Our customers check circuit boards, solder joints and small machined parts, and they're tired of sharing one eyepiece. I want a video inspection microscope on its own stand: put the work down, look at an HDMI monitor, no computer. It should take boards up to 250 mm square, right to the middle, and parts up to 150 mm tall, with at least 80 mm free under the lens for tools. We need a zoom of 5 to 1 or better that stays sharp all the way. Flat shiny surfaces must show evenly, not go black or throw shadows, and the light must dim from barely on to full without bands in the picture.

Focusing by hand should cover at least 40 mm in no more than three turns and hold a 2 kg head without sinking. People will lean on the camera with 100 N and force the focus control against its end with 2 N m; neither may break anything. Customers swap cameras, so use the standard C-mount (1 inch x 32 threads, 17.526 mm from flange to sensor). The lens must also lift out and fit the 50 mm ring holders they already own. Power comes from our 12 V and 5 V plug-in adapters with 5.5 mm barrel plugs. It lives on dusty indoor benches, never wet, in rooms around 25 °C, and nothing you can touch should pass 60 °C. Keep it within 450 x 350 mm of bench with the head over the work, and under 6 kg.

We'll build 3,000 a year. We're an instrument maker, mostly turned and milled work. Our mills have no rotary axis, and assembly is by hand at benches.

The designer's answer:

**What the bench asks**

The middle of a 250 mm board lies 125 mm from its edge, so the lens axis must stand further than that from whatever holds it up. A 150 mm part with 80 mm above it puts the lens at least 230 mm over the stage. Three loads matter: 20 N of head hanging on the focus slide, 100 N pressed on the camera, and 2 N m at the focus control.

**Light that flat metal sends back**

A ring of lamps round the nose is the simple answer, and it fails on flat shiny work. The nose is 28 mm across, so light starts at least 14 mm off the axis. A mirror-flat spot on the axis returns it 14 mm off the other side, past the 8 mm radius of the lens opening, and the spot looks black.

So the light goes down the viewing axis. A lamp enters from the side, and a half-silvered plate at 45 degrees turns its light down through the objective. Half is lost going in and half of the return is lost coming back. I accept that with a 1 W LED, a condenser and a ground-glass diffuser. Light that passes straight through the plate meets a black conical pocket opposite.

**Zooming without refocusing**

Enlarging the picture electronically by 5 leaves 216 of 1,080 lines. Moving one lens group changes the size but loses focus between the ends. Two groups must move, each by its own law.

Each moving doublet sits in a brass cell that slides in a fixed guide tube. A pin from each cell passes through a straight slot in that tube into a spiral slot in a brass cam tube outside it. Turning the cam 270 degrees takes one group from 0.50 to 1.43 times and the other from 0.58 to 1.32, so the ratio is 2.86 x 2.27 = 6.5. Light springs hold each pin on one flank of its spiral, so slot play does not reach the picture. A pin in the guide tube stops the zoom ring itself, which spares cam and followers.

The objective has a 95 mm focal length. Its lower principal plane is 2.1 mm above the nose, so the work is sharp 92.9 mm below it.

**A stand that reaches over the board**

The lens axis is 160 mm in front of a 25 mm pillar. The pillar's socket has a 15 mm radius, which leaves 145 mm for the board. Sharp focus on a 150 mm part needs the nose about 275 mm above the bench; the 370 mm pillar lets it reach 350 mm. The pillar is tube with a 16 mm bore, 0.6 kg lighter than solid bar. Under 100 N at 160 mm it sees 16,000 N mm / 1,170 mm³ = 14 MPa.

A solid steel base of 400 x 270 x 8 mm would weigh 6.8 kg, over the whole allowance. Folded 2 mm sheet weighs about 2.1 kg, and a 3 mm channel welded beneath stiffens it under the pillar. The lens axis stands 72 mm behind the line of the front feet, so pressing on the camera does not tip the stand.

A hand knob clamps the focus block at a rough height. A separate collar below catches the block if the clamp is loosened carelessly.

Swung behind the base at full height, the head would leave an estimated 12 degrees before the stand tips, or 4 with 2 kg on the slide. So a dog-point screw in the block runs in a keyway down the back of the pillar, 5 mm wide and 1.5 mm deep, milled before chroming. This costs the sideways swing. The clamps press in the same keyway, where a 19 mm bore would leave 1.5 mm of wall; the 16 mm bore leaves 3 mm. Taken as a ring 25 mm long, that wall sees 0.32 x 1,500 N x 9.5 mm / 36 mm³ = 130 MPa, against the steel's 355.

**Focus in two turns, held by friction**

A screw of 1 mm pitch would need 40 turns for 40 mm. A rack and a 16-tooth pinion of module 0.5 give π x 0.5 x 16 = 25.1 mm a turn, and 50 mm of stroke takes two turns. The carrier runs on a steel dovetail, with a brass gib and three screws to take up wear.

A counter-spring would balance only one camera. Instead, a wave spring presses a keyed acetal washer on the left knob's hub, and the user sets it with a knurled collar. The same force seats the right knob's hub on its own washer, so two faces rub. At the slackest setting, 2 faces x 0.2 friction x 29 N x 9 mm / 4 mm pinion radius = 26 N on the rack.

Forcing the knob puts 2,000 / 4 = 500 N on the teeth and stops. Each stop is a hardened 4 mm pin loaded 5 mm from its root: 2,500 N mm / 6.3 mm³ = 400 MPa, which hardened steel bears. One tooth of the brass rack, loaded at its tip, sees about 6 x 500 N x 1.1 mm / (12 mm x (1.24 mm)²) = 180 MPa. C360 yields at some 125 to 310 MPa by temper, so the rack must be ordered with a yield safely above that, or cut from steel.

**Camera, power and mounting**

A bought 1080p module sits in an aluminium case with openings for HDMI, two USB sockets for mouse and memory stick, and the 12 V jack. The 5 V adapter is to feed a steady-current lamp driver, so there will be no pulsing to band the picture. The dimmer is a loose box: turning it does not shake the head, and it moves aside for a large board.

The lens stands in the carrier's 50 mm ring on a 49.95 mm collar with a 58 mm flange. Everything below the flange passes through the ring once the lamp port is unscrewed. An adjusting ring trims the camera's distance by 2 mm either way, and three cone-point screws centre the camera by up to 0.5 mm.

**How the shop makes it**

- Block and carrier are die-cast A380. The carrier cut from solid would start as about 2.5 kg of billet. Casting asks for at least 0.6 degrees of draft and about 0.4 mm of stock on the machined fits.
- Lens barrels, cells and lamp parts are turned, with thread reliefs and bores reached from the ends. Aluminium ones are anodised black against stray light.
- With no rotary axis, our own mills could cut the spirals only in short lengths on a dividing head, between drilled ends. I estimate up to 0.1 mm of ripple. So the turned cam tube goes to a supplier with a driven rotary axis, who cuts each spiral in one pass, at extra cost. The drawing allows 0.02 mm of ripple.
- The base is laser-cut, folded, welded and powder-coated: one thickness, one bend radius, open corners.
- Focus and dimmer knobs, dimmer shells and stage disc are moulded ABS with draft. The camera's shell is sawn from extrusion and its caps are milled.
- Glass, LED, camera module, switch, potentiometer, clamp knobs, wave springs and screws are bought. Lens seats are 0.06 mm over size for cement.

**Order of assembly**

Weld and coat the base, fit feet, socket and pillar, and turn the keyway square to the back before the socket's bolt is tightened. Build the slide into the block, add gib, pinion, brake and knobs, then slide collar and block on the pillar, turn in the key screw and cap it. Cement the moving doublets into their cells. Put the cam tube on the guide tube, load springs and cells from both ends and screw in the pins through the cam. Only then cement in the front doublet, which closes the lower cell's way in. Add zoom ring, drag washer and nut, and close the body over them. Add splitter, objective and adapter, then set and lock the rear lens. Choose the camera's shims with a reference lens. Set the lens in the ring, then fit lamp and camera. Close the dimmer. Last, trim the adjusting ring until focus holds through the zoom, and centre the camera.

**Check against the brief**

- Board to its middle: met, 145 mm against 125.
- Part height: met, about 225 mm at the top of all travel.
- Free space under the lens: met, 92.9 mm.
- Zoom: met, 6.5 to 1. Sharpness throughout: to be tested. With the 75 mm front doublet, our own shop's 0.1 mm of ripple at the upper cell would move the sharp plane 0.1 x (1/0.58² - 1) / 0.50² x (95/75)² = 1.3 mm at the lowest zoom, where depth of field is about 0.5 mm either way. The 0.02 mm allowed to the supplier moves it 0.25 mm, and the same at the lower cell adds 0.02 x (1/0.50² - 1) x (95/75)² = 0.10 mm: 0.35 mm in all.
- Even light on shiny work, and all that can be touched under 60 °C: to be tested. For the lamp's fins, about 1 W / (10 W/m²K x 0.004 m²) = 25 K, so near 50 °C.
- Dimming: to be tested; I estimate 16 to 326 mA through a 350 mA LED.
- Focus: met, 50 mm in two turns. Holding 2 kg: 26 N against 20 by calculation, friction to be tested.
- 2 N m at the knob: stops hold by calculation, the rack's teeth only once its yield is fixed. The knob's ABS slot, which takes the drive pin, is still to be worked out; all to be tested.
- 100 N on the camera: to be tested. With 20 N of head the push is 120 N, and even the tightest brake holds only about 63 N, so the slide can run down to its lower stop, which is sized for 500 N.
- C-mount: thread met. In our own camera the sensor distance scatters by an estimated 0.16 mm with no shim; the adjusting ring would take it up, but another C-mount lens would not. The 17.526 mm hold for air, and our 1 mm infrared filter, of index about 1.5, moves focus back by 1 x (1 - 1/1.5) = 0.3 mm. So shims lie on the spacers, 0.3 mm as drawn and 0.15 to 0.5 mm as a reference lens asks, and bring each sensor to that focus. The foam seal, squeezed by 0.6 mm, takes up the difference.
- 50 mm ring: met, 0.05 mm under the bore.
- HDMI and the two adapters: to be tested; the openings are sized for the plugs, but the two boards' sockets and circuits aren't in the model yet and must be laid out first.
- Dust: to be tested; cemented glass and a foam seal protect the sensor, but the windows round the zoom ring are not sealed. A felt or brush seal has to be designed for them before release.
- Bench space: met, 400 x 302 mm over the clamp knobs.
- Mass: met, about 5.4 kg.
- 3,000 a year, assembled by hand: not shown; machine and bench hours have to be added up, and the cam supplier asked for his output.

Two more weak spots remain. At the top of the stroke only 41 mm of dovetail is engaged, and 100 N on the camera levers it with 100 N x 0.12 m = 12 N m; its flanks and gib screws must be calculated for that, and the guide lengthened if they fall short. Every cell spring is gauged at 32.5 ± 0.5 mm free length before it goes in, since a short one no longer lifts the upper cell at low zoom.

design.py (build123d, millimetres) builds the pieces and their assembly, and ends with product, the parts list, where each made piece names the folder of its shop programs. Part 1 of 3:

FILE: design.py
"""Video inspection microscope: camera, 0.7-4.5x zoom lens with coaxial lamp, focus rack, pillar stand and dimmer."""

import math
from collections import namedtuple

from build123d import *


Thread = namedtuple("Thread", "d pitch")
# A turned piece: z of its lower end, then its outside and bore as steps (diameter or thread, length[, end diameter]).
Round = namedtuple("Round", "start outside inside", defaults=[[]])
Lens = namedtuple("Lens", "d f t")  # diameter, focal length, centre thickness
REST = None  # a length that takes what the other steps leave
PLAY, PRESS, EDGE, STOCK = 0.05, 0.04, 0.3, 0.4
CEMENT = 0.06  # a seat is this much wider than its glass
DRAFT_OUT, DRAFT_IN, MOULD_DRAFT = 0.6, 1, 1.5
ON = (Align.CENTER, Align.CENTER, Align.MIN)
UNDER = (Align.CENTER, Align.CENTER, Align.MAX)


def stud(thread, length, way=1):
    """A male thread that points up (1) or down (-1), relieved at its shoulder."""
    relief = max(1, round(1.3 * thread.pitch, 1))
    return [(round(thread.d - 1.6 * thread.pitch, 1), relief), (thread, length - relief)][::way]


def nut(thread, length, way=1):
    """A female thread that opens up (1) or down (-1), with room for the tool to run out."""
    return [(thread.d - thread.pitch, 1), (thread, length - 1)][::way]


# Threads, spigots and bores of the turned pieces
M2, M2_5, M3, M4 = Thread(2, 0.4), Thread(2.5, 0.45), Thread(3, 0.5), Thread(4, 0.7)
M5, M6, M10 = Thread(5, 0.8), Thread(6, 1), Thread(10, 1.5)
M14F, M18F, M20F, M22F, M24F, M28F, M30F, M35F = (Thread(d, 0.5) for d in (14, 18, 20, 22, 24, 28, 30, 35))
TENSION_THREAD, CAP_THREAD, RING_THREAD = Thread(14, 1), Thread(20, 1), Thread(32, 1)
C_MOUNT, FLANGE_FOCAL = Thread(25.4, 0.794), 17.526  # C-mount: 1"-32 UN, flange to sensor
CONE_SCREW_L, CONE_FLAT = 8, 0.7  # ISO 4027 M3, 90 degree point
CONE_APEX = CONE_SCREW_L + CONE_FLAT / 2

# Stand
BASE_W, BASE_D, BASE_H, BASE_R, DECK_Z = 400, 270, 21, 1.5, 28
BASE_T, BOLT_HOLE = 2, 11
CORNER_GAP = 0.6  # the folded corners keep a slit
STIFF_W, STIFF_L, STIFF_H, STIFF_T, STIFF_R = 60, 260, 18, 3, 3
FOOT_D, FOOT_H, FOOT_INSET = 22, 10, 15
FOOT_FLOOR, FOOT_SLEEVE, FOOT_WASHER = 4.5, (4.3, 6, 4), (4.3, 9, 0.8)  # the screw seats on a sleeve in the rubber
PILLAR_D, PILLAR_L, PILLAR_Y, PILLAR_LIP = 25, 370, 112, 2
PILLAR_BORE, PILLAR_PRESS = 16, 0.06  # the wall under the keyway bears the clamp stud's 1.5 kN
KEYWAY_W, KEYWAY_BED, KEYWAY_ENDS = 5, PILLAR_D / 2 - PLAY - 1.5, (23, 359)  # its bed is measured from the pillar's axis
SOCKET_FLOOR, SOCKET_DEPTH, SOCKET_BORE, SOCKET_WASHER = 15, 20, 24.5, (10.5, 30, 2.5)
SOCKET = Round(0, [(30, SOCKET_FLOOR + SOCKET_DEPTH)], [(M10, SOCKET_FLOOR), (SOCKET_BORE, REST)])
PILLAR = Round(0, [(SOCKET_BORE + PILLAR_PRESS, SOCKET_DEPTH), (PILLAR_D - 2 * PLAY, PILLAR_L - SOCKET_DEPTH)],
               [(PILLAR_BORE, REST), *nut(CAP_THREAD, 10)])
PILLAR_CAP = Round(-8, [*stud(CAP_THREAD, 8, -1), (27, PILLAR_LIP)])
SAFETY_D, SAFETY_H = 42, 14
SAFETY_COLLAR = Round(0, [(SAFETY_D, SAFETY_H)], [(PILLAR_D, REST)])
DISC_D, DISC_T, DISC_AT = 100, 4, (-8, -48)

# Focus block, about the pillar's axis from its underside
BLOCK_Z, BLOCK_W, BLOCK_H, BLOCK_FRONT, BLOCK_BACK = 139, 49, 74, -48, 21.5
BLOCK_WALL = 3
DOVETAIL_W, DOVETAIL_H, DOVETAIL_ANGLE = 38, 7.5, 60
GIB_T, GIB_GAP, GIB_L, GIB_PITCH, GIB_SCREW_Y, GIB_DIMPLE = 3, 0.5, 72, 29, -4, 1.3  # three screws close the slide's play
CHANNEL_W, CHANNEL_X, CHANNEL_BACK = 24, 2.5, -30.5  # lets the rack and the stop pins pass
PINION_Z, BUSH_X, BUSH_D, BUSH_L, THRUST_T = 42.5, 23.5, 20, 9.5, 7
STOP_Y, STOP_Z, STOP_BORE = -35.5, 62.5, 8
BUSH_SEAT, STOP_SEAT_X, CLAMP_Z, CLAMP_STUD = 12, 22.8, 37, 20
CLAMP_TIP_D, CLAMP_TIP_L = 4.5, 2.8  # brass, which spares the pillar's chrome
DOG_Z, DOG_SCREW_L, DOG_D, DOG_L, DOG_GAP = 58, 8, 4, 1.5, 0.3  # the key screw, whose point runs clear of the keyway's bed

# Rack, pinion and stops bear a hand's 2 N m at a knob, 500 N at the teeth
MODULE, TEETH, SHIFT, BACKLASH, PRESSURE_ANGLE = 0.5, 16, 0.5, 0.04, 20
FEED = math.pi * MODULE * TEETH / 360  # mm a degree
STROKE = (-7, 43)  # the mesh stays on whole teeth, clear of the rack's screws
PINION_W, SHAFT_D, JOURNAL_D, SHOULDER_X, SHAFT_END = 14, 7, 6.92, 48, 58.5
DRIVE_PIN_D, DRIVE_PIN_L, DRIVE_PIN_X = 3, 14, 43
HALF_SHAFT = [(JOURNAL_D, SHOULDER_X - PINION_W / 2), *stud(M5, SHAFT_END - SHOULDER_X)]
PINION_SHAFT = Round(-SHAFT_END, [*HALF_SHAFT[::-1], (MODULE * (TEETH + 2 + 2 * SHIFT), PINION_W), *HALF_SHAFT])
SHAFT_BUSH = Round(-7, [(BUSH_SEAT + PRESS, 7), (BUSH_D - 3, 1.5, BUSH_D), (BUSH_D, BUSH_L - 1.5)], [(SHAFT_D, REST)])
GUIDE_L, GUIDE_W, GUIDE_T = 89, 33, 8
GUIDE_BACK, GUIDE_X, GUIDE_TAIL = BLOCK_FRONT + DOVETAIL_H, -(GIB_T + GIB_GAP) / 2, DOVETAIL_W - GIB_T - GIB_GAP
RACK_W, RACK_H, RACK_L, RACK_SEAT, RACK_SCREWS, RACK_HOLE, RACK_BORE = 12, 6, 80, 2.5, (4, 76), 3.4, 6.5
STOP_PIN_D, STOP_PIN_L, STOP_PIN_PROUD, STOP_PIN_X, STOP_PIN_HOLE = 4, 12, 5.7, 10.5, 3.97
PINION_Y = GUIDE_BACK + PLAY + RACK_H + MODULE * (TEETH / 2 + SHIFT - 1)

# Focus knob, from the rim of its skirt
KNOB_X, KNOB_D, KNOB_H, KNOB_FLUTES, KNOB_CAP_D = 44, 49, 16, 48, 37
KNOB_WALL, KNOB_WELL, KNOB_FLOOR, KNOB_CAP_T, WASHER_T = 2.4, 16, SHOULDER_X - KNOB_X, 1.2, 1.2
HOOK_X, HOOK_W, HOOK_T, HOOK_L, BARB, BARB_L = 15, 6, 1.2, 9, 0.6, 2.5  # the cap's hooks, freed from the knob's open back

# Focus brake: a knurled collar presses a wave spring and a keyed washer on the left knob's hub
HUB_X = BUSH_X + BUSH_L + THRUST_T
WAVE_FREE, WAVE_SLACK, WAVE_FITTED, WAVE_TIGHT = 6.3, 4.5, 3.5, 2  # 29, 45 and 70 N, which hold 26, 40 and 62 N on the rack
BRAKE_D, BRAKE_T, KEY_D, KEY_L, KEY_FLATS, FLATS_L, TENSION_NUT = 24, 2, 11.5, 3.5, 9.5, 3, 6
KEY_HOLE = (KEY_D + 0.2, KEY_FLATS + 0.2)
TENSION_X = HUB_X - BRAKE_T - WAVE_FITTED
BRAKE_FLANGE = HUB_X - BRAKE_T - WAVE_SLACK - TENSION_NUT - BUSH_X
BRAKE_BUSH = Round(-7, [(BUSH_SEAT + PRESS, 7), (BUSH_D - 2, BRAKE_FLANGE), *stud(TENSION_THREAD, HUB_X - BUSH_X - BRAKE_FLANGE - KEY_L),
                        (KEY_D, KEY_L)], [(SHAFT_D, REST)])
TENSION_COLLAR = Round(-TENSION_NUT, [(26, TENSION_NUT + WAVE_TIGHT)], [(TENSION_THREAD, TENSION_NUT), (20, REST)])

# Carrier, about the lens axis from the ring's underside
THROAT, RING_Z, RING_D, RING_H, RING_BORE = 160, 213.5, 64, 16, 50  # 50 mm lens holder
ARM_W, ARM_WALL, LEG_H, LEG_FRONT, KNEE_Z, ARM_START, ARM_FALL = 35, 2, 84.5, 92.5, -27, 36, 11
ARM_ROOF, RACK_TAP = 3, 6.5
CARRIER_BACK = THROAT + GUIDE_BACK - GUIDE_T
THUMBSCREW = Round(0, [*stud(M6, 17.5, -1), (13, 6.5)])

# Zoom optics: five doublets give 0.7 to 4.5x, in focus 93 mm under the nose
OBJECTIVE, FRONT, REAR = Lens(18, 95, 4.6), Lens(20, 75, 4.9), Lens(16, -24, 2.2)
VARIATOR, COMPENSATOR = Lens(12, -18, 2.8), Lens(12, 30, 4.8)
VARIATOR_POWER, ZOOM_TURN, ZOOM_MARKS = (0.5, 1.43), 270, (0.7, 1, 1.5, 2, 2.5, 3, 3.5, 4, 4.5)
GLASS_INDEX, GLASS_T = 1.6, 4
OBJECTIVE_SEAT, FRONT_SEAT, CELL_SEAT, REAR_SEAT = 1, 13, 4.8, 4.55
REAR_CELL_Z, REAR_TRIM, REAR_STUD, REAR_PILOT = 34, 2.5, 9, 22  # its trim moves the image 20 mm either way

# Zoom lens: the height that each piece adds, from the nose up
NOSE_H, HOUSING_H, GUIDE_FOOT, BODY_H, COLLAR_FIT, COLLAR_H = 8.5, 38, 11, 40.5, 24, 30
ADAPTER_H, NECK_H, ADJUSTER_H, MOUNT_H, CAMERA_RING_H = 34, 2.5, 33, 3, 3
CELL_D, CELL_L, CELL_NOSE, GUIDE_D, GUIDE_WAIST, JOURNAL_L, CAM_D, CAM_Z, CAM_L = 18, 17, 5, 24, 23.6, 10, 27, 17, 88
SLOT_W, SLOT_SPARE, SPIRAL_W, SPIRAL_END, PIN_SEAT, PIN_SPOT, PIN_L, PIN_SLOT = 4, 0.5, 4.15, 4.2, 8.5, 5, 4.7, 0.6
SPRING_WIRE, SPRING_D, SPRING_COILS, SPRING_FREE = 0.7, 17, 3, 32.5  # 0.5 to 4.9 N keep each pin on one flank of its spiral
LAND_D, LAND_T, LAND_Z = 14, 1, 60.9  # the glare stop between the cells seats both springs
DRAG_FREE, DRAG_GAP = 3.5, 2  # a wave washer's 20 N give 0.06 N m, greased, against the 0.045 of the cells' springs
HOUSING_D, LAMP_Z, PORT_FLAT, FLAT_W, FLAT_RISE = 36.5, 13, 15, 22, 5
SPLITTER_BORE, HOUSING_FLOOR = 24, 3
BODY_D, WINDOW_W, WINDOW_H, WINDOW_Z, WINDOW_TURN, INDEX_Z, INDEX_D, INDEX_DEPTH = 35, 24, 21, 23.5, -56, 35.7, 2, 0.3
ZOOM_RING_D, ZOOM_RING_L, ZOOM_RING_Z, ZOOM_GRIP = 31.4, 28, 1, 20
ZOOM_SCREWS, ZOOM_SCREW_TURN, ZOOM_SCREW_SUNK = (4, 24), -50, 0.5  # in one line, they leave the cam tube round
ZOOM_SCREW_HOLE, ZOOM_SCREW_HEAD = 2.2, 4.5  # ISO 10642 M2
# A pin in the guide tube's shoulder stops the ring itself, which spares its screws, the cam and the followers
ZOOM_STOP_D, ZOOM_STOP_L, ZOOM_STOP_R, ZOOM_STOP_PROUD, TRACK_W, TRACK_DEPTH = 2, 8, 14.7, 3.5, 3, 3
TRACK_START, SPIRAL_SPAN = math.degrees((TRACK_W - ZOOM_STOP_D) / 2 / ZOOM_STOP_R), (-5, ZOOM_TURN + 5)
FLUTES, FLUTE_D, FLUTE_DEPTH, TICK_D, TICK_DEPTH, TICK_L = 24, 4, 0.6, 1, 0.2, 4
ADAPTER_D, SPIGOT_SCREW_Z, NECK_D = 40, 4, 30
SPIGOT_D, GROOVE_DEPTH = 34, 0.5
SET_SCREW_L, ADAPTER_SCREWS, MOUNT_SCREWS, LOCK_TURN = 3, (30, 150, 270), (0, 120, 240), -90
LOCK_BAND, RIB_BAND, MOUNT_D, MOUNT_SCREW_Z = 8, 12, 30, -8.5
MOUNT_DEPTH, MOUNT_SPIGOT, MOUNT_GROOVE, CENTRING = 12, 25, 23, 0.5  # three screws shift the spigot and draw it down
OBJECTIVE_CELL = Round(0, [(26.5, 1, 28), (28, 3.5), (28, 0.5, 27.5), (27.5, NOSE_H - 5)],
                       [(16, OBJECTIVE_SEAT), (OBJECTIVE.d + CEMENT, REST), *nut(M24F, 5.5)])
SPLITTER_HOUSING = Round(-4, [*stud(M24F, 4, -1), (HOUSING_D, HOUSING_H), *stud(M30F, 5)],
                         [(19, 4), (15, HOUSING_FLOOR), (SPLITTER_BORE, REST)])
SEAT_H, SEAT_KEY, SPLITTER = 19, 12.1, (22, 16, 1)
DIFFUSER_D, DIFFUSER_X, DIFFUSER_HOLE = 12, 8, 10  # it evens the light, and keeps dust out while the lamp port is off
SPLITTER_SEAT = Round(0, [(SPLITTER_BORE - PLAY, SEAT_H)], [(14, REST)])
GUIDE_TOP = CAM_Z + CAM_L + DRAG_GAP
JOURNAL = (GUIDE_D - PLAY, JOURNAL_L)  # the cam tube bears at its two ends only
GUIDE_TUBE = Round(0, [(38.5, GUIDE_FOOT - 1), (38.5, 1, 37), *stud(M35F, CAM_Z - GUIDE_FOOT), JOURNAL, (JOURNAL[0], 1, GUIDE_WAIST),
                       (GUIDE_WAIST, GUIDE_TOP - CAM_Z - 2 * JOURNAL_L - 2), (GUIDE_WAIST, 1, JOURNAL[0]), JOURNAL, *stud(M22F, 5)],
                   [*nut(M30F, 7, -1), (FRONT.d + CEMENT, FRONT_SEAT - 7), (CELL_D, LAND_Z - FRONT_SEAT),
                    (LAND_D, LAND_T), (CELL_D, REST)])
CAM_TUBE = Round(0, [(CAM_D - PLAY, CAM_L)], [(GUIDE_D, REST)])
CAM_NUT = Round(0, [(28, 4)], [(M22F, REST)])
LENS_CELL = Round(-CELL_L / 2, [(CELL_D - PLAY, CELL_L), (15, CELL_NOSE)], [(10, REST), (VARIATOR.d + CEMENT, CELL_SEAT)])
FOLLOWER_PIN = Round(-3.5, [*stud(M2_5, 3.5, -1), (SLOT_W - PLAY, PIN_L)])
ZOOM_RING = Round(0, [(ZOOM_RING_D, ZOOM_RING_L)], [(CAM_D, REST)])
LENS_BODY = Round(0, [(37, 1, 38.5), (38.5, 7), (38.5, 4.5, BODY_D), (BODY_D, BODY_H - 16), (BODY_D, 3.5, 38.5), *stud(M35F, 7)],
                  [*nut(M35F, 8, -1), (32, REST)])
MOUNT_COLLAR = Round(0, [(RING_BORE - PLAY, COLLAR_FIT), (58, 1), (58, 1, 56), (43, COLLAR_H - COLLAR_FIT - 2),
                         (SPIGOT_D - PLAY, SPIGOT_SCREW_Z - 2), (SPIGOT_D - 2 * GROOVE_DEPTH, 4), (SPIGOT_D - PLAY, 2)],
                     [*nut(M35F, 9, -1), (29, REST)])
ADAPTER_TUBE = Round(0, [(ADAPTER_D, ADAPTER_H), (NECK_D - PLAY, 9.5), *stud(M28F, 9)],
                     [(SPIGOT_D, 9), (30, REAR_CELL_Z - REAR_TRIM - 9), (M20F, REAR_STUD), (REAR_PILOT, REST)])
REAR_CELL = Round(0, [*stud(M20F, REAR_STUD, -1), (REAR_PILOT - PLAY, 4)], [(14.5, REAR_SEAT), (REAR.d + CEMENT, REST)])
SPANNER_SLOT = (2, 1)
ADJUSTING_RING = Round(0, [(38, LOCK_BAND), (ADAPTER_D, RIB_BAND), (38, 1), (ADAPTER_D, ADJUSTER_H - LOCK_BAND - RIB_BAND - 1)],
                       [(NECK_D, 9), *nut(M28F, 11, -1), (MOUNT_SPIGOT + 2 * CENTRING, REST)])
MOUNT_NOSE = Round(-MOUNT_DEPTH, [(MOUNT_SPIGOT, MOUNT_DEPTH + MOUNT_SCREW_Z - 1), (MOUNT_SPIGOT, 1, MOUNT_GROOVE), (MOUNT_GROOVE, 2),
                                  (MOUNT_SPIGOT, -MOUNT_SCREW_Z - 2), (MOUNT_D, MOUNT_H - 1.5), (MOUNT_D, 1.5, 28),
                                  *stud(C_MOUNT, 4)], [(20, REST)])

# Lamp, along its own axis from the flat of the housing
PORT_L, BARREL_L = 16.5, 12.5
LAMP_SPIGOT, LAMP_SCREW_Z, LED_SEAT, CONDENSER_D, CONDENSER_SEAT = 12, 11, 9, 15, 10.5  # some 10,000 lux on the work
LED_D, LED_PLAY = 16, 0.1  # a pocket centres the LED's board
SINK_D, SINK_L, FINS, FIN_GAP, FIN_T, CABLE_D = 25.5, 10.5, 3, 2.3, 1, 3
GROMMET_D, GROMMET_L, GROMMET_LIP, LED_PITCH, CORE_D = 6, 6, 1.2, 6, 1.1
SINK_END = SINK_L + FINS * (FIN_GAP + FIN_T)
LAMP_PORT = Round(-5.5, [(SEAT_KEY - 0.3, 2.5), *stud(M14F, 3, -1), (19.5, 5), (19.5, 2, 24.5), (24.5, PORT_L - 8.5),
                         (24.5, 1.5, 21.5)], [(8.5, REST), (LAMP_SPIGOT, 14)])
LAMP_BARREL = Round(-12, [(LAMP_SPIGOT - PLAY, 12), (20.5, BARREL_L), *stud(M18F, 5)],
                    [(8.5, REST), (13, 7), (CONDENSER_D + CEMENT, BARREL_L + 5 - CONDENSER_SEAT)])
HEAT_SINK = Round(0, [(23, 1, SINK_D), (SINK_D, SINK_L - 1), *FINS * [(14, FIN_GAP), (SINK_D, FIN_T)]],
                  [*nut(M18F, 7, -1), (LED_D + LED_PLAY, LED_SEAT - 7), (8, REST), (GROMMET_D, GROMMET_L)])

# Camera
CAMERA_W, CAMERA_D, CAMERA_R, SHELL_L, CAP_H, CAP_EDGE, CAMERA_TURN = 62, 72, 6, 72, 6, 0.5, 2
SHELL_WALL = 3
CAP_POCKET, TONGUE_H, TONGUE_W, TONGUE_T, ISLAND = 4.5, 4.3, 6, 3, (40, 40, 3)
CAP_SCREW_X, CAP_SCREW_Z, CAP_SCREW_D, CAP_SCREW_HOLE, CAP_SCREW_SINK = 16, 2.5, 1.6, 1.8, 3.4
MODULE_W, MODULE_HOLES, MODULE_PLUG_Y, SPACER_H, PCB_T, FILTER_D, FILTER_SEAT = 38, 34, 15, 10, 1.6, 14, 7
SHIM_T = 0.3  # the infrared filter moves focus back by a third of its thickness
MODULE_Z = SPACER_H + SHIM_T
PORT_BOARD_W, PORT_BOARD_L = CAMERA_W - 2 * SHELL_WALL - 0.6, SHELL_L + 2 * CAP_POCKET - 0.4
PORT_BOARD_Y, HDMI_X, POWER_X, HDMI_H, JACK_H, FLAT_CABLE_Y = 24, -16, 19.5, 3.4, 6.5, 15
USB_X, USB_H, USB_WINDOW = 3.5, 8.2, (14.5, 16, 1.8)  # two USB type A sockets, for a mouse and a memory stick
HDMI_WINDOW, JACK_HOLE = (16.5, 7.5, 1.8), 10.5  # for HDMI type A and the grip of a 5.5 mm barrel plug
BAFFLE_D, BAFFLE_H, FOAM_H = 25, 8.9, 2  # the foam is squeezed by 30% under the module
CAMERA_RING = Round(0, [(30, CAMERA_RING_H - 1), (38, 1), *stud(RING_THREAD, CAP_H), (BAFFLE_D, BAFFLE_H)],
                    [*nut(C_MOUNT, FILTER_SEAT - 1, -1), (11, 1), (FILTER_D + CEMENT, REST)])

# Dimmer, from the middle of its seam
BOX_W, BOX_L, BOX_HALF, BOX_R, BOX_AT, BOX_TURN = 62, 118, 16, 3.5, (97, 53), -6
BOX_WALL = 2.2
LIP_H, LIP_T, POST_GRID, POST_D, PILOT_D, BOSS_D, BOSS_PILOT = 1.5, 1, (44.5, 100.5), 6, 2.3, 5.2, 1.8
RIB_T, RIB_H = 1.3, 9  # the posts stand off the walls on ribs
POT_AT, POT_TURN, DIAL_TICKS = (8, -38.5), 280, 11
POT_SHAFT, POT_ROOT, POT_TEETH, POT_KNURL, POT_TOP = 6, 5.3, 18, 12, 30  # split shaft with a T18 knurl

DIAL_D, DIAL_H, DIAL_SKIRT, DIAL_ROOF, DIAL_GAP, SCALE_R = 17.5, 12.2, (20, 3.2), 2, 0.8, 13
POT_BODY, TERMINAL_PITCH, POST_FLOOR = (9.8, 12, 6.8), 7, 2
ROCKER_AT, ROCKER_HOLE, ROCKER_TILT, OUTLET_X, OUTLET_D = (-8, 28.5), (13, 19.3), 14, -8, 6
JACK_X = 6
DRIVER_W, DRIVER_L, DRIVER_Y, DRIVER_Z = 34, 105, 3, -8
LAMP_PADS, SWITCH_PADS, PAD_PITCH = (OUTLET_X, -46), (2, ROCKER_AT[1]), 4.2
DRIVER_HOLES = [(-12, -38), (12, -22), (12, 32), (-12, 50)]


def tan(degrees):
    return math.tan(math.radians(degrees))


def sections(shape, way):
    """The steps of the outside (1) or the bore (-1) as (d from, d to, z from, z to, pitch)."""
    steps, z, out = shape.outside if way > 0 else shape.inside, shape.start, []
    rest = sum(s[1] for s in shape.outside) - sum(s[1] or 0 for s in steps)
    for size, length, *cone in steps:
        d, pitch = size if isinstance(size, Thread) else (size, 0)
        out.append((d, cone[0] if cone else d, z, z := round(z + (length or rest), 4), pitch))
    return out

def flank(shape, way):
    """The corners (r, z) of the outside (1) or the bore (-1), with the edges broken."""
    steps, points = sections(shape, way), []
    for k, (d0, d1, z0, z1, pitch) in enumerate(steps):
        edge = 0.7 * pitch * (way > 0) if pitch else min(EDGE, (z1 - z0) / 5) * (d0 == d1)
        low = edge if k == 0 or way * (d0 - steps[k - 1][1]) > 2 * edge else 0
        high = edge if k == len(steps) - 1 or way * (d1 - steps[k + 1][0]) > 2 * edge else 0
        points += [(d0 / 2 - way * low, z0), (d0 / 2, z0 + low), (d1 / 2, z1 - high), (d1 / 2 - way * high, z1)]
    return list(dict.fromkeys(points))


def turned(shape):
    outside = flank(shape, 1)
    bore = flank(shape, -1) or [(0, outside[0][1]), (0, outside[-1][1])]
    with BuildPart() as piece:
        with BuildSketch(Plane.XZ):
            Polygon(*outside, *bore[::-1], align=None)
        revolve(axis=Axis.Z)
    return piece.part


def threads(shape):
    return [{"male": way > 0, "d": d, "pitch": pitch, "from": [0, 0, z0], "to": [0, 0, z1]}
            for way in (1, -1) for d, _, z0, z1, pitch in sections(shape, way) if pitch]


def radial(r, z, angle=0):
    """A place on a barrel, its z pointing outward."""
    return Rot(Z=angle) * Pos(r, 0, z) * Rot(Y=90)


def taper(d, length, draft=MOULD_DRAFT, mode=Mode.ADD):
    """A boss or core pin that narrows from its root, upward or (with a negative length) downward."""
    root, tip = d / 2, d / 2 - abs(length) * tan(draft)
    return Cone(root, tip, abs(length), rotation=(0 if length > 0 else 180, 0, 0), align=ON, mode=mode)


def channel(width, height, t, r):
    """The section of a folded sheet that is open downward, its top on y = 0."""
    with BuildSketch() as section:
        for inset, mode in ((0, Mode.ADD), (t, Mode.SUBTRACT)):
            with Locations((0, -height)):
                RectangleRounded(width - 2 * inset, 2 * (height - inset), r + t - inset, mode=mode)
        split(bisect_by=Plane.XZ.offset(height), keep=Keep.BOTTOM)
    return section.sketch


# ---------------------------------------------------------------- stand

def make_base():
    bend = BASE_R + BASE_T
    with BuildPart() as base:
        with BuildSketch(Plane.YZ):
            add(channel(BASE_D, BASE_H, BASE_T, BASE_R))
        extrude(amount=BASE_W / 2, both=True)
        with GridLocations(BASE_W, 0, 2, 1):
            Box(2 * bend, BASE_D - 2 * bend, 2 * bend, mode=Mode.SUBTRACT)
        with BuildSketch(Plane.XZ):
            add(channel(BASE_W, BASE_H, BASE_T, BASE_R))
        extrude(amount=BASE_D / 2 - bend - CORNER_GAP, both=True)
        with Locations((0, 0, -BASE_H)), GridLocations(BASE_W - BASE_T, 0, 2, 1):  # the side skirts run on to close the corners
            Box(BASE_T, BASE_D - 2 * (BASE_T + CORNER_GAP), BASE_H - bend - CORNER_GAP, align=ON)
        with Locations((0, PILLAR_Y)):
            Hole(BOLT_HOLE / 2)
    return base.part


def make_stiffener():
    with BuildPart() as stiffener:
        with BuildSketch(Plane.XZ):
            add(channel(STIFF_W, STIFF_H, STIFF_T, STIFF_R))
        extrude(amount=STIFF_L / 2, both=True)
        with Locations((0, PILLAR_Y)):
            Hole(BOLT_HOLE / 2)
    return stiffener.part


def make_foot():
    with BuildPart() as foot:
        taper(FOOT_D, -FOOT_H, 3)
        fillet(foot.edges().sort_by(Axis.Z)[0], 1)
        with Locations(Pos(Z=-FOOT_H) * Rot(X=180)):
            CounterBoreHole(FOOT_SLEEVE[1] / 2, 5, FOOT_H - FOOT_FLOOR)
    return foot.part


def make_socket():
    return turned(SOCKET)


def make_pillar():
    low, high = KEYWAY_ENDS
    with BuildPart() as pillar:
        add(turned(PILLAR))
        with BuildSketch(Plane.XZ.offset(-KEYWAY_BED)):
            with Locations((0, (low + high) / 2)):
                SlotOverall(high - low, KEYWAY_W, rotation=90)
        extrude(amount=-PILLAR_D, mode=Mode.SUBTRACT)
    return pillar.part


def make_pillar_cap():
    return turned(PILLAR_CAP)


def make_safety_collar():
    with BuildPart() as collar:
        add(turned(SAFETY_COLLAR))
        with Locations(radial(SAFETY_D / 2, SAFETY_H / 2, 90)):
            Hole(M6.d / 2, 10)
    return collar.part


def make_stage_disc():
    with BuildPart() as disc:
        taper(DISC_D, DISC_T, DRAFT_OUT)
        fillet(disc.edges().sort_by(Axis.Z)[-1], 0.5)
    return disc.part


# ---------------------------------------------------------------- focus unit

def dovetail(width, floor, depth):
    """A dovetail that is this wide at y = floor and narrows toward -y."""
    neck = width / 2 - depth / tan(DOVETAIL_ANGLE)
    return Polygon((width / 2, floor), (-width / 2, floor), (-neck, floor - depth), (neck, floor - depth), align=None)


def gib_screws(x):
    """Places at x on the axes of the gib's screws, pointing out of the block's left side."""
    return [Pos(Y=GUIDE_BACK + GIB_SCREW_Y) * radial(-x, BLOCK_H / 2 + k * GIB_PITCH, 180) for k in (-1, 0, 1)]


def block_outline(inset, front):
    with BuildSketch() as outline:
        with BuildLine():
            r, y = BLOCK_W / 2 - inset, BLOCK_BACK - BLOCK_W / 2
            Polyline((-r, y), (-r, front), (r, front), (r, y))
            ThreePointArc((r, y), (0, y + r), (-r, y))
        make_face()
    return outline.sketch


def block_core():
    """The rooms inside the block, open below and at the dovetail."""
    floor = BLOCK_FRONT + DOVETAIL_H
    with BuildPart() as core:
        with BuildSketch(mode=Mode.PRIVATE) as walls:  # the pillar runs between a saddle and a rib
            Circle(PILLAR_D / 2 + BLOCK_WALL)
            Rectangle(BLOCK_W, 2 * BLOCK_WALL)
            split(bisect_by=Plane.XZ)
            Rectangle(7, BLOCK_BACK, align=(Align.CENTER, Align.MIN))
        with BuildSketch() as rooms:
            add(block_outline(BLOCK_WALL, floor + BLOCK_WALL))
            add(walls.sketch, mode=Mode.SUBTRACT)
            fillet(rooms.vertices(), 2)
            Circle(PILLAR_D / 2 - STOCK)
        extrude(amount=BLOCK_H - BLOCK_WALL, taper=DRAFT_IN)
        fillet(core.faces().group_by(Axis.Z)[-1].sort_by(Axis.Y)[0].edges(), 0.6)
        with BuildSketch() as mouth:
            dovetail(DOVETAIL_W - 4 * STOCK, floor - STOCK, DOVETAIL_H + 8)
            with Locations((CHANNEL_X, CHANNEL_BACK)):
                Rectangle(CHANNEL_W, 12, align=(Align.CENTER, Align.MAX))
            fillet(mouth.vertices().filter_by(lambda v: abs(v.X) > DOVETAIL_W / 2 - 2 or v.Y > floor), 1.8)
        extrude(amount=BLOCK_H, taper=DRAFT_IN)
        # Pads for the bushes and the stop screw hang from the roof
        with BuildSketch(Plane.XY.offset(BLOCK_H)):
            with Locations((0, PINION_Y)), GridLocations(BLOCK_W - 6, 0, 2, 1):
                RectangleRounded(11, 20, 2)
        extrude(amount=PINION_Z - BLOCK_H - 9, taper=DRAFT_IN, mode=Mode.SUBTRACT)
    return core.part


def block_casting():
    with BuildPart() as casting:
        with BuildSketch() as outline:
            add(block_outline(0, BLOCK_FRONT - STOCK - BLOCK_H * tan(DRAFT_OUT)))
            fillet(outline.vertices().group_by(Axis.Y)[0], 5)
        extrude(amount=BLOCK_H, taper=DRAFT_OUT)
        fillet(casting.edges().group_by(Axis.Z)[-1], 1.5)
        add(block_core(), mode=Mode.SUBTRACT)
        with Locations((0, 0, BLOCK_H)):
            taper(PILLAR_D - 2 * STOCK, -BLOCK_WALL, 5, Mode.SUBTRACT)
    return casting.part


def make_focus_block():
    with BuildPart() as block:
        add(block_casting())
        split(bisect_by=Plane.XZ.offset(-BLOCK_FRONT), keep=Keep.BOTTOM)
        with BuildSketch():
            dovetail(DOVETAIL_W, BLOCK_FRONT + DOVETAIL_H, DOVETAIL_H + 1)
            Circle(PILLAR_D / 2)
        extrude(amount=BLOCK_H, mode=Mode.SUBTRACT)
        with Locations((0, PINION_Y)), Locations(*[radial(BUSH_X + 1, PINION_Z, a) for a in (0, 180)]):
            CounterBoreHole(BUSH_SEAT / 2, BUSH_D / 2, 1, BUSH_X)
        with Locations((0, STOP_Y)), Locations(radial(STOP_SEAT_X + 6, STOP_Z)):
            CounterBoreHole(M6.d / 2, STOP_BORE / 2, 6, 17)
        with Locations(*[radial(BLOCK_BACK, z, 90) for z in (CLAMP_Z, DOG_Z)]):
            Hole(M6.d / 2, 12)
        with Locations(*gib_screws(-BLOCK_W / 2)):
            Hole(M3.d / 2, 10)
    return block.part


# The gib lies as in the block, the middle of its back's inner edge at the origin.
GIB_AT = Pos(GIB_GAP - DOVETAIL_W / 2, GUIDE_BACK, BLOCK_H / 2)
GIB_APEX = GIB_DIMPLE - GIB_SCREW_Y / tan(DOVETAIL_ANGLE)
GIB_SECTION = [(x + depth / tan(DOVETAIL_ANGLE), -depth)
               for x, depth in ((0, EDGE), (0, DOVETAIL_H - EDGE), (GIB_T, DOVETAIL_H - EDGE), (GIB_T, EDGE))]


def make_gib():
    with BuildPart() as gib:
        with BuildSketch():
            Polygon(*GIB_SECTION, align=None)
        extrude(amount=GIB_L / 2, both=True)
        with Locations(*[GIB_AT.inverse() * at for at in gib_screws(GIB_AT.position.X + GIB_APEX)]):
            Cone(0, 4, 4, align=ON, mode=Mode.SUBTRACT)
    return gib.part


def arm_side(drop):
    """The arm from the side, with its sloping roof lowered by drop."""
    end = CARRIER_BACK + 5
    fall = ARM_FALL * (end - ARM_START + 4) / (CARRIER_BACK - ARM_START + 4)
    return [(end, -LEG_H), (end, RING_H - drop - fall), (ARM_START - 4, RING_H - drop), (0, RING_H - drop)]


def carrier_core():
    """The hollow of the arm, open below and in front."""
    web = CARRIER_BACK - 2.5
    with BuildPart() as core:
        with BuildSketch(Plane.XY.offset(-LEG_H)) as hollow:
            Rectangle(ARM_W - 2 * (LEG_H * tan(DRAFT_OUT) + ARM_WALL), web, align=(Align.CENTER, Align.MIN))
            Circle(RING_D / 2 - 1, mode=Mode.SUBTRACT)
            with Locations((0, web)):  # the rib that takes the rack's screws
                SlotOverall(13, 6, rotation=90, mode=Mode.SUBTRACT)
            fillet(hollow.vertices().group_by(Axis.Y)[0] + hollow.vertices().group_by(Axis.Y)[-1], 2.5)
        extrude(amount=LEG_H + RING_H, taper=DRAFT_IN)
        with BuildSketch(Plane.YZ):
            Polygon((0, -LEG_H), *arm_side(ARM_ROOF), align=None)
        extrude(amount=ARM_W, both=True, mode=Mode.INTERSECT)
        fillet(core.edges().filter_by(lambda e: e.bounding_box().min.Z > 0), 0.7)
    return core.part


def carrier_casting():
    with BuildPart() as casting:
        with BuildSketch() as plan:
            Rectangle(ARM_W, CARRIER_BACK + STOCK + LEG_H * tan(DRAFT_OUT), align=(Align.CENTER, Align.MIN))
        extrude(amount=RING_H + 1, taper=MOULD_DRAFT)
        extrude(plan.sketch, amount=-LEG_H, taper=DRAFT_OUT)
        with BuildSketch(Plane.YZ) as side:
            Polygon((0, 0), (ARM_START, 0), (LEG_FRONT - 1, KNEE_Z), (LEG_FRONT + 1, -LEG_H), *arm_side(0), align=None)
            fillet(side.vertices().sort_by_distance((LEG_FRONT, KNEE_Z))[0], 4)
        extrude(amount=ARM_W, both=True, mode=Mode.INTERSECT)
        fillet(casting.edges().filter_by(lambda e: e.bounding_box().min.Z > 1 and e.center().Y > 1), 1.5)
        add(carrier_core(), mode=Mode.SUBTRACT)
        with BuildPart() as ring:
            taper(RING_D + 0.5, RING_H)
            fillet(ring.edges().sort_by(Axis.Z)[-1], 1.2)
        with Locations((0, 0, RING_H)):
            taper(RING_BORE - 2 * STOCK, -RING_H, 2.5, Mode.SUBTRACT)
    return casting.part


def make_carrier():
    with BuildPart() as carrier:
        add(carrier_casting())
        split(bisect_by=Plane.XZ.offset(-CARRIER_BACK))
        Hole(RING_BORE / 2)
        with Locations(radial(RING_D / 2, RING_H / 2, 180)):
            Hole(M6.d / 2, 10)
        with Locations(*[radial(CARRIER_BACK, z - LEG_H, 90) for z in RACK_SCREWS]):
            CounterBoreHole((M3.d - M3.pitch) / 2, M3.d / 2, RACK_TAP, RACK_TAP + 1)
    return carrier.part


# Guide and rack lie along y, with z toward the pinion.
MESH_AT = BLOCK_Z + PINION_Z - RING_Z + LEG_H
STOP_PINS = [(-STOP_PIN_X, MESH_AT - PINION_Z + STOP_Z - end + way * (STOP_PIN_D + M6.d) / 2)
             for end, way in zip(STROKE, (1, -1))]


def make_dovetail_guide():
    with BuildPart() as guide:
        with BuildSketch(Plane.XZ), Locations((GUIDE_X, 0)):
            dovetail(GUIDE_TAIL, GUIDE_T, GUIDE_T)
            Rectangle(GUIDE_W, 3 * GUIDE_T, mode=Mode.INTERSECT)
        extrude(amount=-GUIDE_L)
        with Locations(*[(0, y) for y in RACK_SCREWS]):
            Hole(RACK_HOLE / 2)
        with Locations(*STOP_PINS):
            Hole(STOP_PIN_HOLE / 2)
    return guide.part


def make_rack():
    pitch = math.pi * MODULE
    root, tip = (pitch / 4 + k * MODULE * tan(PRESSURE_ANGLE) for k in (-1.25, 1))
    with BuildPart() as rack:
        Box(RACK_W, RACK_L, RACK_H, align=(Align.CENTER, Align.MIN, Align.MIN))
        with BuildSketch(Plane.YZ):
            with Locations(*[(MESH_AT % pitch + k * pitch, RACK_H) for k in range(round(RACK_L / pitch))]):
                Polygon((tip, 0), (-tip, 0), (-root, -2.25 * MODULE), (root, -2.25 * MODULE), align=None)
        extrude(amount=RACK_W, both=True, mode=Mode.SUBTRACT)
        with Locations(*[(0, y, RACK_H) for y in RACK_SCREWS]):
            CounterBoreHole(RACK_HOLE / 2, RACK_BORE / 2, RACK_H - RACK_SEAT)
    return rack.part


def make_pinion_shaft():
    pitch_r = MODULE * TEETH / 2
    base_r = pitch_r * math.cos(math.radians(PRESSURE_ANGLE))
    root_r, tip_r = pitch_r + (SHIFT - 1.25) * MODULE, pitch_r + (SHIFT + 1.1) * MODULE
    gap = MODULE * (math.pi / 2 - 2 * SHIFT * tan(PRESSURE_ANGLE)) + BACKLASH

    def involute(r):
        angle = math.acos(min(base_r / r, 1))
        return math.degrees(math.tan(angle) - angle)

    radii = [root_r, *(base_r + (tip_r - base_r) * k / 4 for k in range(5))]
    side = [Vector(r, 0).rotate(Axis.Z, math.degrees(gap / 2 / pitch_r) + involute(r) - involute(pitch_r)) for r in radii]
    with BuildPart() as shaft:
        add(turned(PINION_SHAFT))
        with BuildSketch(mode=Mode.PRIVATE) as space:
            with BuildLine():
                Polyline((root_r, 0), *side[:2])
                Spline(*side[1:])
                Line(side[-1], (tip_r + 1, 0))
                mirror(about=Plane.XZ)
            make_face()
        with BuildSketch(), PolarLocations(0, TEETH, 180 / TEETH):
            add(space.sketch)
        extrude(amount=PINION_W / 2, both=True, mode=Mode.SUBTRACT)
        with Locations(*[radial(0, way * DRIVE_PIN_X) for way in (1, -1)]):
            Hole(DRIVE_PIN_D / 2)
    return shaft.part


def make_shaft_bush():
    return turned(SHAFT_BUSH)


def make_brake_bush():
    with BuildPart() as bush:
        add(turned(BRAKE_BUSH))
        with Locations((0, 0, HUB_X - BUSH_X)), GridLocations(0, KEY_FLATS + KEY_D, 1, 2):
            Box(KEY_D, KEY_D, FLATS_L, align=UNDER, mode=Mode.SUBTRACT)
    return bush.part


def make_tension_collar():
    return turned(TENSION_COLLAR)  # its rim is knurled


def make_brake_washer():
    with BuildPart() as washer:
        Cylinder(BRAKE_D / 2, BRAKE_T, align=UNDER)
        with BuildSketch():
            Circle(KEY_HOLE[0] / 2)
            Rectangle(BRAKE_D, KEY_HOLE[1], mode=Mode.INTERSECT)
        extrude(amount=-BRAKE_T, mode=Mode.SUBTRACT)
    return washer.part


def make_focus_knob():
    ceiling, recess, hub_end = KNOB_H - 3, KNOB_H - KNOB_CAP_T, HUB_X - KNOB_X
    with BuildPart() as knob:
        taper(KNOB_D, KNOB_H)
        fillet(knob.edges().sort_by(Axis.Z)[-1], 1.5)
        with PolarLocations(KNOB_D / 2 + 1, KNOB_FLUTES, 180 / KNOB_FLUTES):
            Cylinder(1.4, 3 * KNOB_H, rotation=(0, -MOULD_DRAFT, 0), mode=Mode.SUBTRACT)
        taper(KNOB_D - 2 * KNOB_WALL, ceiling, mode=Mode.SUBTRACT)
        with Locations((0, 0, ceiling)):
            taper(KNOB_WELL + 4, hub_end - ceiling, DRAFT_OUT)
        with Locations((0, 0, KNOB_H)):
            taper(KNOB_CAP_D + 1.2, -KNOB_CAP_T, mode=Mode.SUBTRACT)
            taper(KNOB_WELL, KNOB_FLOOR - KNOB_H, DRAFT_OUT, Mode.SUBTRACT)
        with BuildSketch(Plane.XY.offset(hub_end)):  # the hub's rim brakes, its slot grips the drive pin
            Circle(KNOB_WELL / 2)
            Circle(SHAFT_D / 2 + 1.8, mode=Mode.SUBTRACT)
            Rectangle(KNOB_WELL, DRIVE_PIN_D + 2 * KNOB_WALL, mode=Mode.SUBTRACT)
            RectangleRounded(DRIVE_PIN_L + 1, DRIVE_PIN_D + PLAY, 0.4)
        extrude(amount=KNOB_FLOOR - 2 - hub_end, taper=DRAFT_OUT, mode=Mode.SUBTRACT)
        with Locations((0, 0, hub_end)):
            taper(KNOB_WELL, 0.5, DRAFT_OUT, Mode.SUBTRACT)
            taper(SHAFT_D + 0.3, KNOB_H, DRAFT_OUT, Mode.SUBTRACT)
        with BuildSketch(Plane.XY.offset(ceiling)), PolarLocations(HOOK_X + 0.1, 2):  # catches for the cap
            Rectangle(1.8, HOOK_W + 2, align=(Align.MIN, Align.CENTER))
        extrude(amount=recess - HOOK_L + 0.2 - ceiling, taper=DRAFT_OUT)
        with Locations((0, 0, ceiling)), PolarLocations(HOOK_X + 0.1, 2):
            Box(HOOK_T + 2 * BARB, HOOK_W + 0.3, KNOB_H, align=(Align.MAX, Align.CENTER, Align.MIN), mode=Mode.SUBTRACT)
    return knob.part


def make_knob_cap():
    with BuildPart() as cap:
        with BuildSketch(Plane.XZ):
            with BuildLine():
                rim = Polyline((0, 3), (0, 0), (KNOB_CAP_D / 2, 0), (KNOB_CAP_D / 2 - 0.03, KNOB_CAP_T + 0.3))
                TangentArc(rim @ 0, rim @ 1, tangent=(1, 0))
            make_face()
        revolve(axis=Axis.Z)
        taper(KNOB_WELL, 0.8, mode=Mode.SUBTRACT)
        with BuildSketch(Plane.XZ):
            with Locations((HOOK_X, -HOOK_L)):
                Polygon((0, HOOK_L), (-HOOK_T, HOOK_L), (0.2 - HOOK_T, -BARB_L), (-0.2, -BARB_L),
                        (BARB, -BARB), (BARB, 0), (0, 0), align=None)
            mirror(about=Plane.YZ)
        extrude(amount=HOOK_W / 2, both=True)
    return cap.part


def make_thumbscrew():
    return turned(THUMBSCREW)  # its head is knurled


# ---------------------------------------------------------------- zoom lens

def face_radius(lens):
    return (GLASS_INDEX - 1) * lens.f * (1 + math.sqrt(1 - lens.t / (GLASS_INDEX * lens.f)))


def principal(lens):
    """How far each principal plane lies from the middle of the glass."""
    return lens.t / 2 - lens.f * lens.t * (GLASS_INDEX - 1) / (GLASS_INDEX * face_radius(lens))


def zoom_powers(turn):
    """Magnifications of variator and compensator that keep the image plane still at this turn of the ring."""
    low, high = VARIATOR_POWER
    a = low * (high / low) ** (turn / ZOOM_TURN)
    return a, math.exp(2 * math.asinh(math.sqrt(-VARIATOR.f / COMPENSATOR.f) * math.sinh(math.log(a) / 2)))


def pin_heights(turn):
    """Heights of the two follower pins over the cam tube's lower end."""
    a, b = zoom_powers(turn)
    focus = FRONT_SEAT - GLASS_T / 2 + principal(FRONT) + FRONT.f - CAM_Z
    variator = focus + VARIATOR.f * (1 + 1 / a) + principal(VARIATOR)
    gap = principal(VARIATOR) + VARIATOR.f * (1 + a) + COMPENSATOR.f * (1 + 1 / b) + principal(COMPENSATOR)
    offset = CELL_L / 2 + CELL_NOSE - CELL_SEAT + GLASS_T / 2
    return variator - offset, variator + gap + offset

def cam_place(slot, turn):
    """A place in the middle of a spiral slot, whose outer flank touches the pin: x points outward, z along the slot."""
    before, at, after = (radial((GUIDE_D + CAM_D) / 4, pin_heights(t)[slot], t).position for t in (turn - 0.1, turn, turn + 0.1))
    outward = Vector(at.X, at.Y).normalized()
    up = outward.cross(after - before).normalized()
    return Plane(at + up * (1, -1)[slot] * (SPIRAL_W - SLOT_W + PLAY) / 2, x_dir=outward, z_dir=up.cross(outward))


def cam_ends():
    """The round ends of the spirals."""
    ends = [cam_place(slot, turn) for slot in (0, 1) for turn in SPIRAL_SPAN]
    return [Plane(end.origin, z_dir=end.x_dir).location * Pos(Z=1) for end in ends]


def zoom_screws(d, z=0):
    return [radial(d / 2, z + height, ZOOM_SCREW_TURN) for height in ZOOM_SCREWS]


def zoom_ticks():
    """The ring's turn for each marked magnification."""
    scale = ZOOM_MARKS[0] / math.prod(zoom_powers(0))
    return [min(range(ZOOM_TURN + 1), key=lambda t: abs(scale * math.prod(zoom_powers(t)) - mark)) for mark in ZOOM_MARKS]

def guide_slots():
    """The lower and upper end of each straight slot."""
    ends = zip(pin_heights(0), pin_heights(ZOOM_TURN))
    return [(CAM_Z + min(pair) - SLOT_SPARE, CAM_Z + max(pair) + SLOT_SPARE) for pair in ends]


def make_guide_tube():
    with BuildPart() as tube:
        add(turned(GUIDE_TUBE))
        with BuildSketch(Plane.YZ):
            for low, high in guide_slots():
                SlotCenterPoint((0, (low + high) / 2), (0, high), SLOT_W)
        extrude(amount=GUIDE_D, mode=Mode.SUBTRACT)
        with Locations((ZOOM_STOP_R, 0, CAM_Z)):
            Hole(ZOOM_STOP_D / 2, ZOOM_STOP_L - ZOOM_STOP_PROUD)
    return tube.part


def make_cam_tube():
    with BuildPart() as tube:
        add(turned(CAM_TUBE), rotation=(0, 0, -30))
        for slot in (0, 1):
            with BuildSketch(*[cam_place(slot, turn) for turn in range(SPIRAL_SPAN[0], SPIRAL_SPAN[1] + 1, 10)]):
                Rectangle(3, SPIRAL_W)
            loft(mode=Mode.SUBTRACT)
        with Locations(*cam_ends()):
            Hole(SPIRAL_END / 2, 3)
        with Locations(*zoom_screws(CAM_D, ZOOM_RING_Z)):
            Hole(M2.d / 2, 3)
    return tube.part


def make_cam_nut():
    return turned(CAM_NUT)


def make_lens_cell():
    with BuildPart() as cell:
        add(turned(LENS_CELL))
        with Locations(radial(PIN_SEAT + 1, 0)):
            CounterBoreHole(M2_5.d / 2, PIN_SPOT / 2, 1, 6)
    return cell.part


def make_cell_spring():
    low, high = pin_heights(0)
    return make_ring(SPRING_D - 2 * SPRING_WIRE, SPRING_D, (high - low - CELL_L - LAND_T) / 2)


def make_follower_pin():
    with BuildPart() as pin:
        add(turned(FOLLOWER_PIN))
        with Locations((0, 0, PIN_L)):
            Box(SLOT_W, PIN_SLOT, PIN_SLOT, align=UNDER, mode=Mode.SUBTRACT)
    return pin.part


def make_zoom_ring():
    with BuildPart() as ring:
        add(turned(ZOOM_RING))
        with PolarLocations((ZOOM_RING_D + FLUTE_D) / 2 - FLUTE_DEPTH, FLUTES):
            Cylinder(FLUTE_D / 2, ZOOM_GRIP, align=ON, mode=Mode.SUBTRACT)
        with Locations(*[Rot(Z=turn) * Pos((ZOOM_RING_D + TICK_D) / 2 - TICK_DEPTH, 0, ZOOM_RING_L) for turn in zoom_ticks()]):
            Cylinder(TICK_D / 2, TICK_L, align=UNDER, mode=Mode.SUBTRACT)
        with Locations(*zoom_screws(ZOOM_RING_D)):
            CounterSinkHole(ZOOM_SCREW_HOLE / 2, ZOOM_SCREW_HEAD / 2 + ZOOM_SCREW_SUNK, 3, 90)
        with BuildSketch():
            with BuildLine(mode=Mode.PRIVATE):
                track = CenterArc((0, 0), ZOOM_STOP_R, TRACK_START, ZOOM_TURN - 2 * TRACK_START)
            SlotArc(track, TRACK_W)
        extrude(amount=TRACK_DEPTH, mode=Mode.SUBTRACT)
    return ring.part


def make_lens_body():
    with BuildPart() as body:
        add(turned(LENS_BODY), rotation=(0, 0, 90))
        with BuildSketch(Plane.YZ), Locations((0, WINDOW_Z)):
            SlotOverall(WINDOW_W, WINDOW_H)
        extrude(amount=BODY_D, both=True, mode=Mode.SUBTRACT)
        with Locations(radial(BODY_D / 2, INDEX_Z)):  # the index that the zoom ticks are read by
            Cylinder(INDEX_D / 2, 2 * INDEX_DEPTH, mode=Mode.SUBTRACT)
    return body.part


def make_mount_collar():
    return turned(MOUNT_COLLAR)


def make_adapter_tube():
    with BuildPart() as tube:
        add(turned(ADAPTER_TUBE))
        with Locations(*[radial(ADAPTER_D / 2, SPIGOT_SCREW_Z, a) for a in ADAPTER_SCREWS]):
            Hole(M2_5.d / 2, 4)
    return tube.part


def make_rear_cell():
    with BuildPart() as cell:
        add(turned(REAR_CELL))
        with Locations(cell.faces().sort_by(Axis.Z)[-1].center()):
            Box(2 * REAR_PILOT, *SPANNER_SLOT, align=UNDER, mode=Mode.SUBTRACT)
    return cell.part


def make_adjusting_ring():
    with BuildPart() as ring:
        add(turned(ADJUSTING_RING))
        with PolarLocations((ADAPTER_D + FLUTE_D) / 2 - FLUTE_DEPTH, FLUTES):
            Cylinder(FLUTE_D / 2, LOCK_BAND + RIB_BAND + 0.5, align=ON, mode=Mode.SUBTRACT)
        with Locations(*[radial(ADAPTER_D / 2, ADJUSTER_H + MOUNT_SCREW_Z, a) for a in MOUNT_SCREWS]):
            Hole(M3.d / 2, 8)
        with Locations(radial(ADAPTER_D / 2, LOCK_BAND / 2, LOCK_TURN)):
            Hole(M2_5.d / 2, 6)
    return ring.part


def make_mount_nose():
    return turned(MOUNT_NOSE)


# ---------------------------------------------------------------- coaxial light

def make_objective_cell():
    return turned(OBJECTIVE_CELL)  # its lower band is knurled


def make_splitter_housing():
    with BuildPart() as housing:
        add(turned(SPLITTER_HOUSING), rotation=(0, 0, 90))
        with BuildSketch(Plane.YZ.offset(PORT_FLAT)):
            SlotCenterPoint((0, 0), (0, LAMP_Z + FLAT_RISE), FLAT_W)
        extrude(amount=5, mode=Mode.SUBTRACT)
        with Locations(radial(PORT_FLAT, LAMP_Z)):
            Hole(M14F.d / 2, 10)
        with Locations(radial(-PORT_FLAT, LAMP_Z)):  # a conical light trap faces the lamp
            r = (M14F.d - M14F.pitch) / 2
            Cone(0, r, r / tan(70), align=ON, mode=Mode.SUBTRACT)
            with Locations((0, 0, r / tan(70))):
                Cylinder(r, 5, align=ON, mode=Mode.SUBTRACT)
    return housing.part


def make_splitter_seat():
    axis = LAMP_Z - HOUSING_FLOOR
    with BuildPart() as seat:
        add(turned(SPLITTER_SEAT), rotation=(0, 0, 90))
        split(bisect_by=Plane(Pos(Z=axis) * Rot(Y=-45)), keep=Keep.BOTTOM)
        with Locations(radial(SPLITTER_BORE / 2, axis)):  # the lamp port's nose lines it up while its glue sets
            CounterBoreHole(DIFFUSER_HOLE / 2, SEAT_KEY / 2, SPLITTER_BORE / 2 - DIFFUSER_X, 10)
    return seat.part


def make_lamp_port():
    with BuildPart() as port:
        add(turned(LAMP_PORT))
        with Locations(radial(LAMP_SPIGOT, LAMP_SCREW_Z, 90)):
            Hole(M2_5.d / 2, 8)
    return port.part


def make_lamp_barrel():
    return turned(LAMP_BARREL)


def make_heat_sink():
    return turned(HEAT_SINK)


# ---------------------------------------------------------------- camera

def camera_outline(inset=0, mode=Mode.ADD):
    return RectangleRounded(CAMERA_W - 2 * inset, CAMERA_D - 2 * inset, CAMERA_R - inset, mode=mode)


def cap_screws(z, sunk=0):
    return [Pos(X=x) * radial(CAMERA_D / 2 - sunk, z, a) for a in (-90, 90) for x in (-CAP_SCREW_X, CAP_SCREW_X)]


def shell_section():
    with BuildSketch() as section:
        camera_outline()
        camera_outline(SHELL_WALL, Mode.SUBTRACT)
        with GridLocations(2 * CAP_SCREW_X, CAMERA_D - 2 * SHELL_WALL - TONGUE_T + 1, 2, 2):  # screw ribs
            RectangleRounded(TONGUE_W, TONGUE_T + 1, 0.5)
        with Locations((0, PORT_BOARD_Y - PCB_T / 2)), GridLocations(CAMERA_W - 2 * SHELL_WALL, PCB_T + 2.4, 2, 2):  # board slots
            RectangleRounded(4, 2, 0.5)
    return section.sketch


def make_camera_shell():
    with BuildPart() as shell:
        with BuildSketch(Plane.XY.offset(-TONGUE_H)):
            add(shell_section())
        extrude(amount=SHELL_L + 2 * TONGUE_H)
        with BuildSketch(Plane.XY.offset(-TONGUE_H), Plane.XY.offset(SHELL_L)):  # the ribs stay as tongues for the caps
            camera_outline(-1)
            camera_outline(SHELL_WALL + PLAY, Mode.SUBTRACT)
        extrude(amount=TONGUE_H, mode=Mode.SUBTRACT)
        with Locations(*cap_screws(-CAP_SCREW_Z), *cap_screws(SHELL_L + CAP_SCREW_Z)):
            Hole(CAP_SCREW_D / 2, 7)
    return shell.part


def camera_cap(way):
    """A tray with its rim on z = 0 and its floor above (1) or below (-1)."""
    with BuildPart() as cap:
        with BuildSketch():
            camera_outline()
        extrude(amount=way * CAP_H)
        chamfer(cap.edges().group_by(Axis.Z)[-(way > 0)], CAP_EDGE)
        with BuildSketch():
            camera_outline(SHELL_WALL)
            if way < 0:
                RectangleRounded(*ISLAND, mode=Mode.SUBTRACT)
        extrude(amount=way * CAP_POCKET, mode=Mode.SUBTRACT)
        with Locations(*cap_screws(way * CAP_SCREW_Z)):
            CounterSinkHole(CAP_SCREW_HOLE / 2, CAP_SCREW_SINK / 2, 4, 90)
    return cap.part


def make_lower_cap():
    with BuildPart() as cap:
        add(camera_cap(-1))
        Hole(RING_THREAD.d / 2)
        with GridLocations(MODULE_HOLES, MODULE_HOLES, 2, 2):
            Hole(M2.d / 2)
    return cap.part
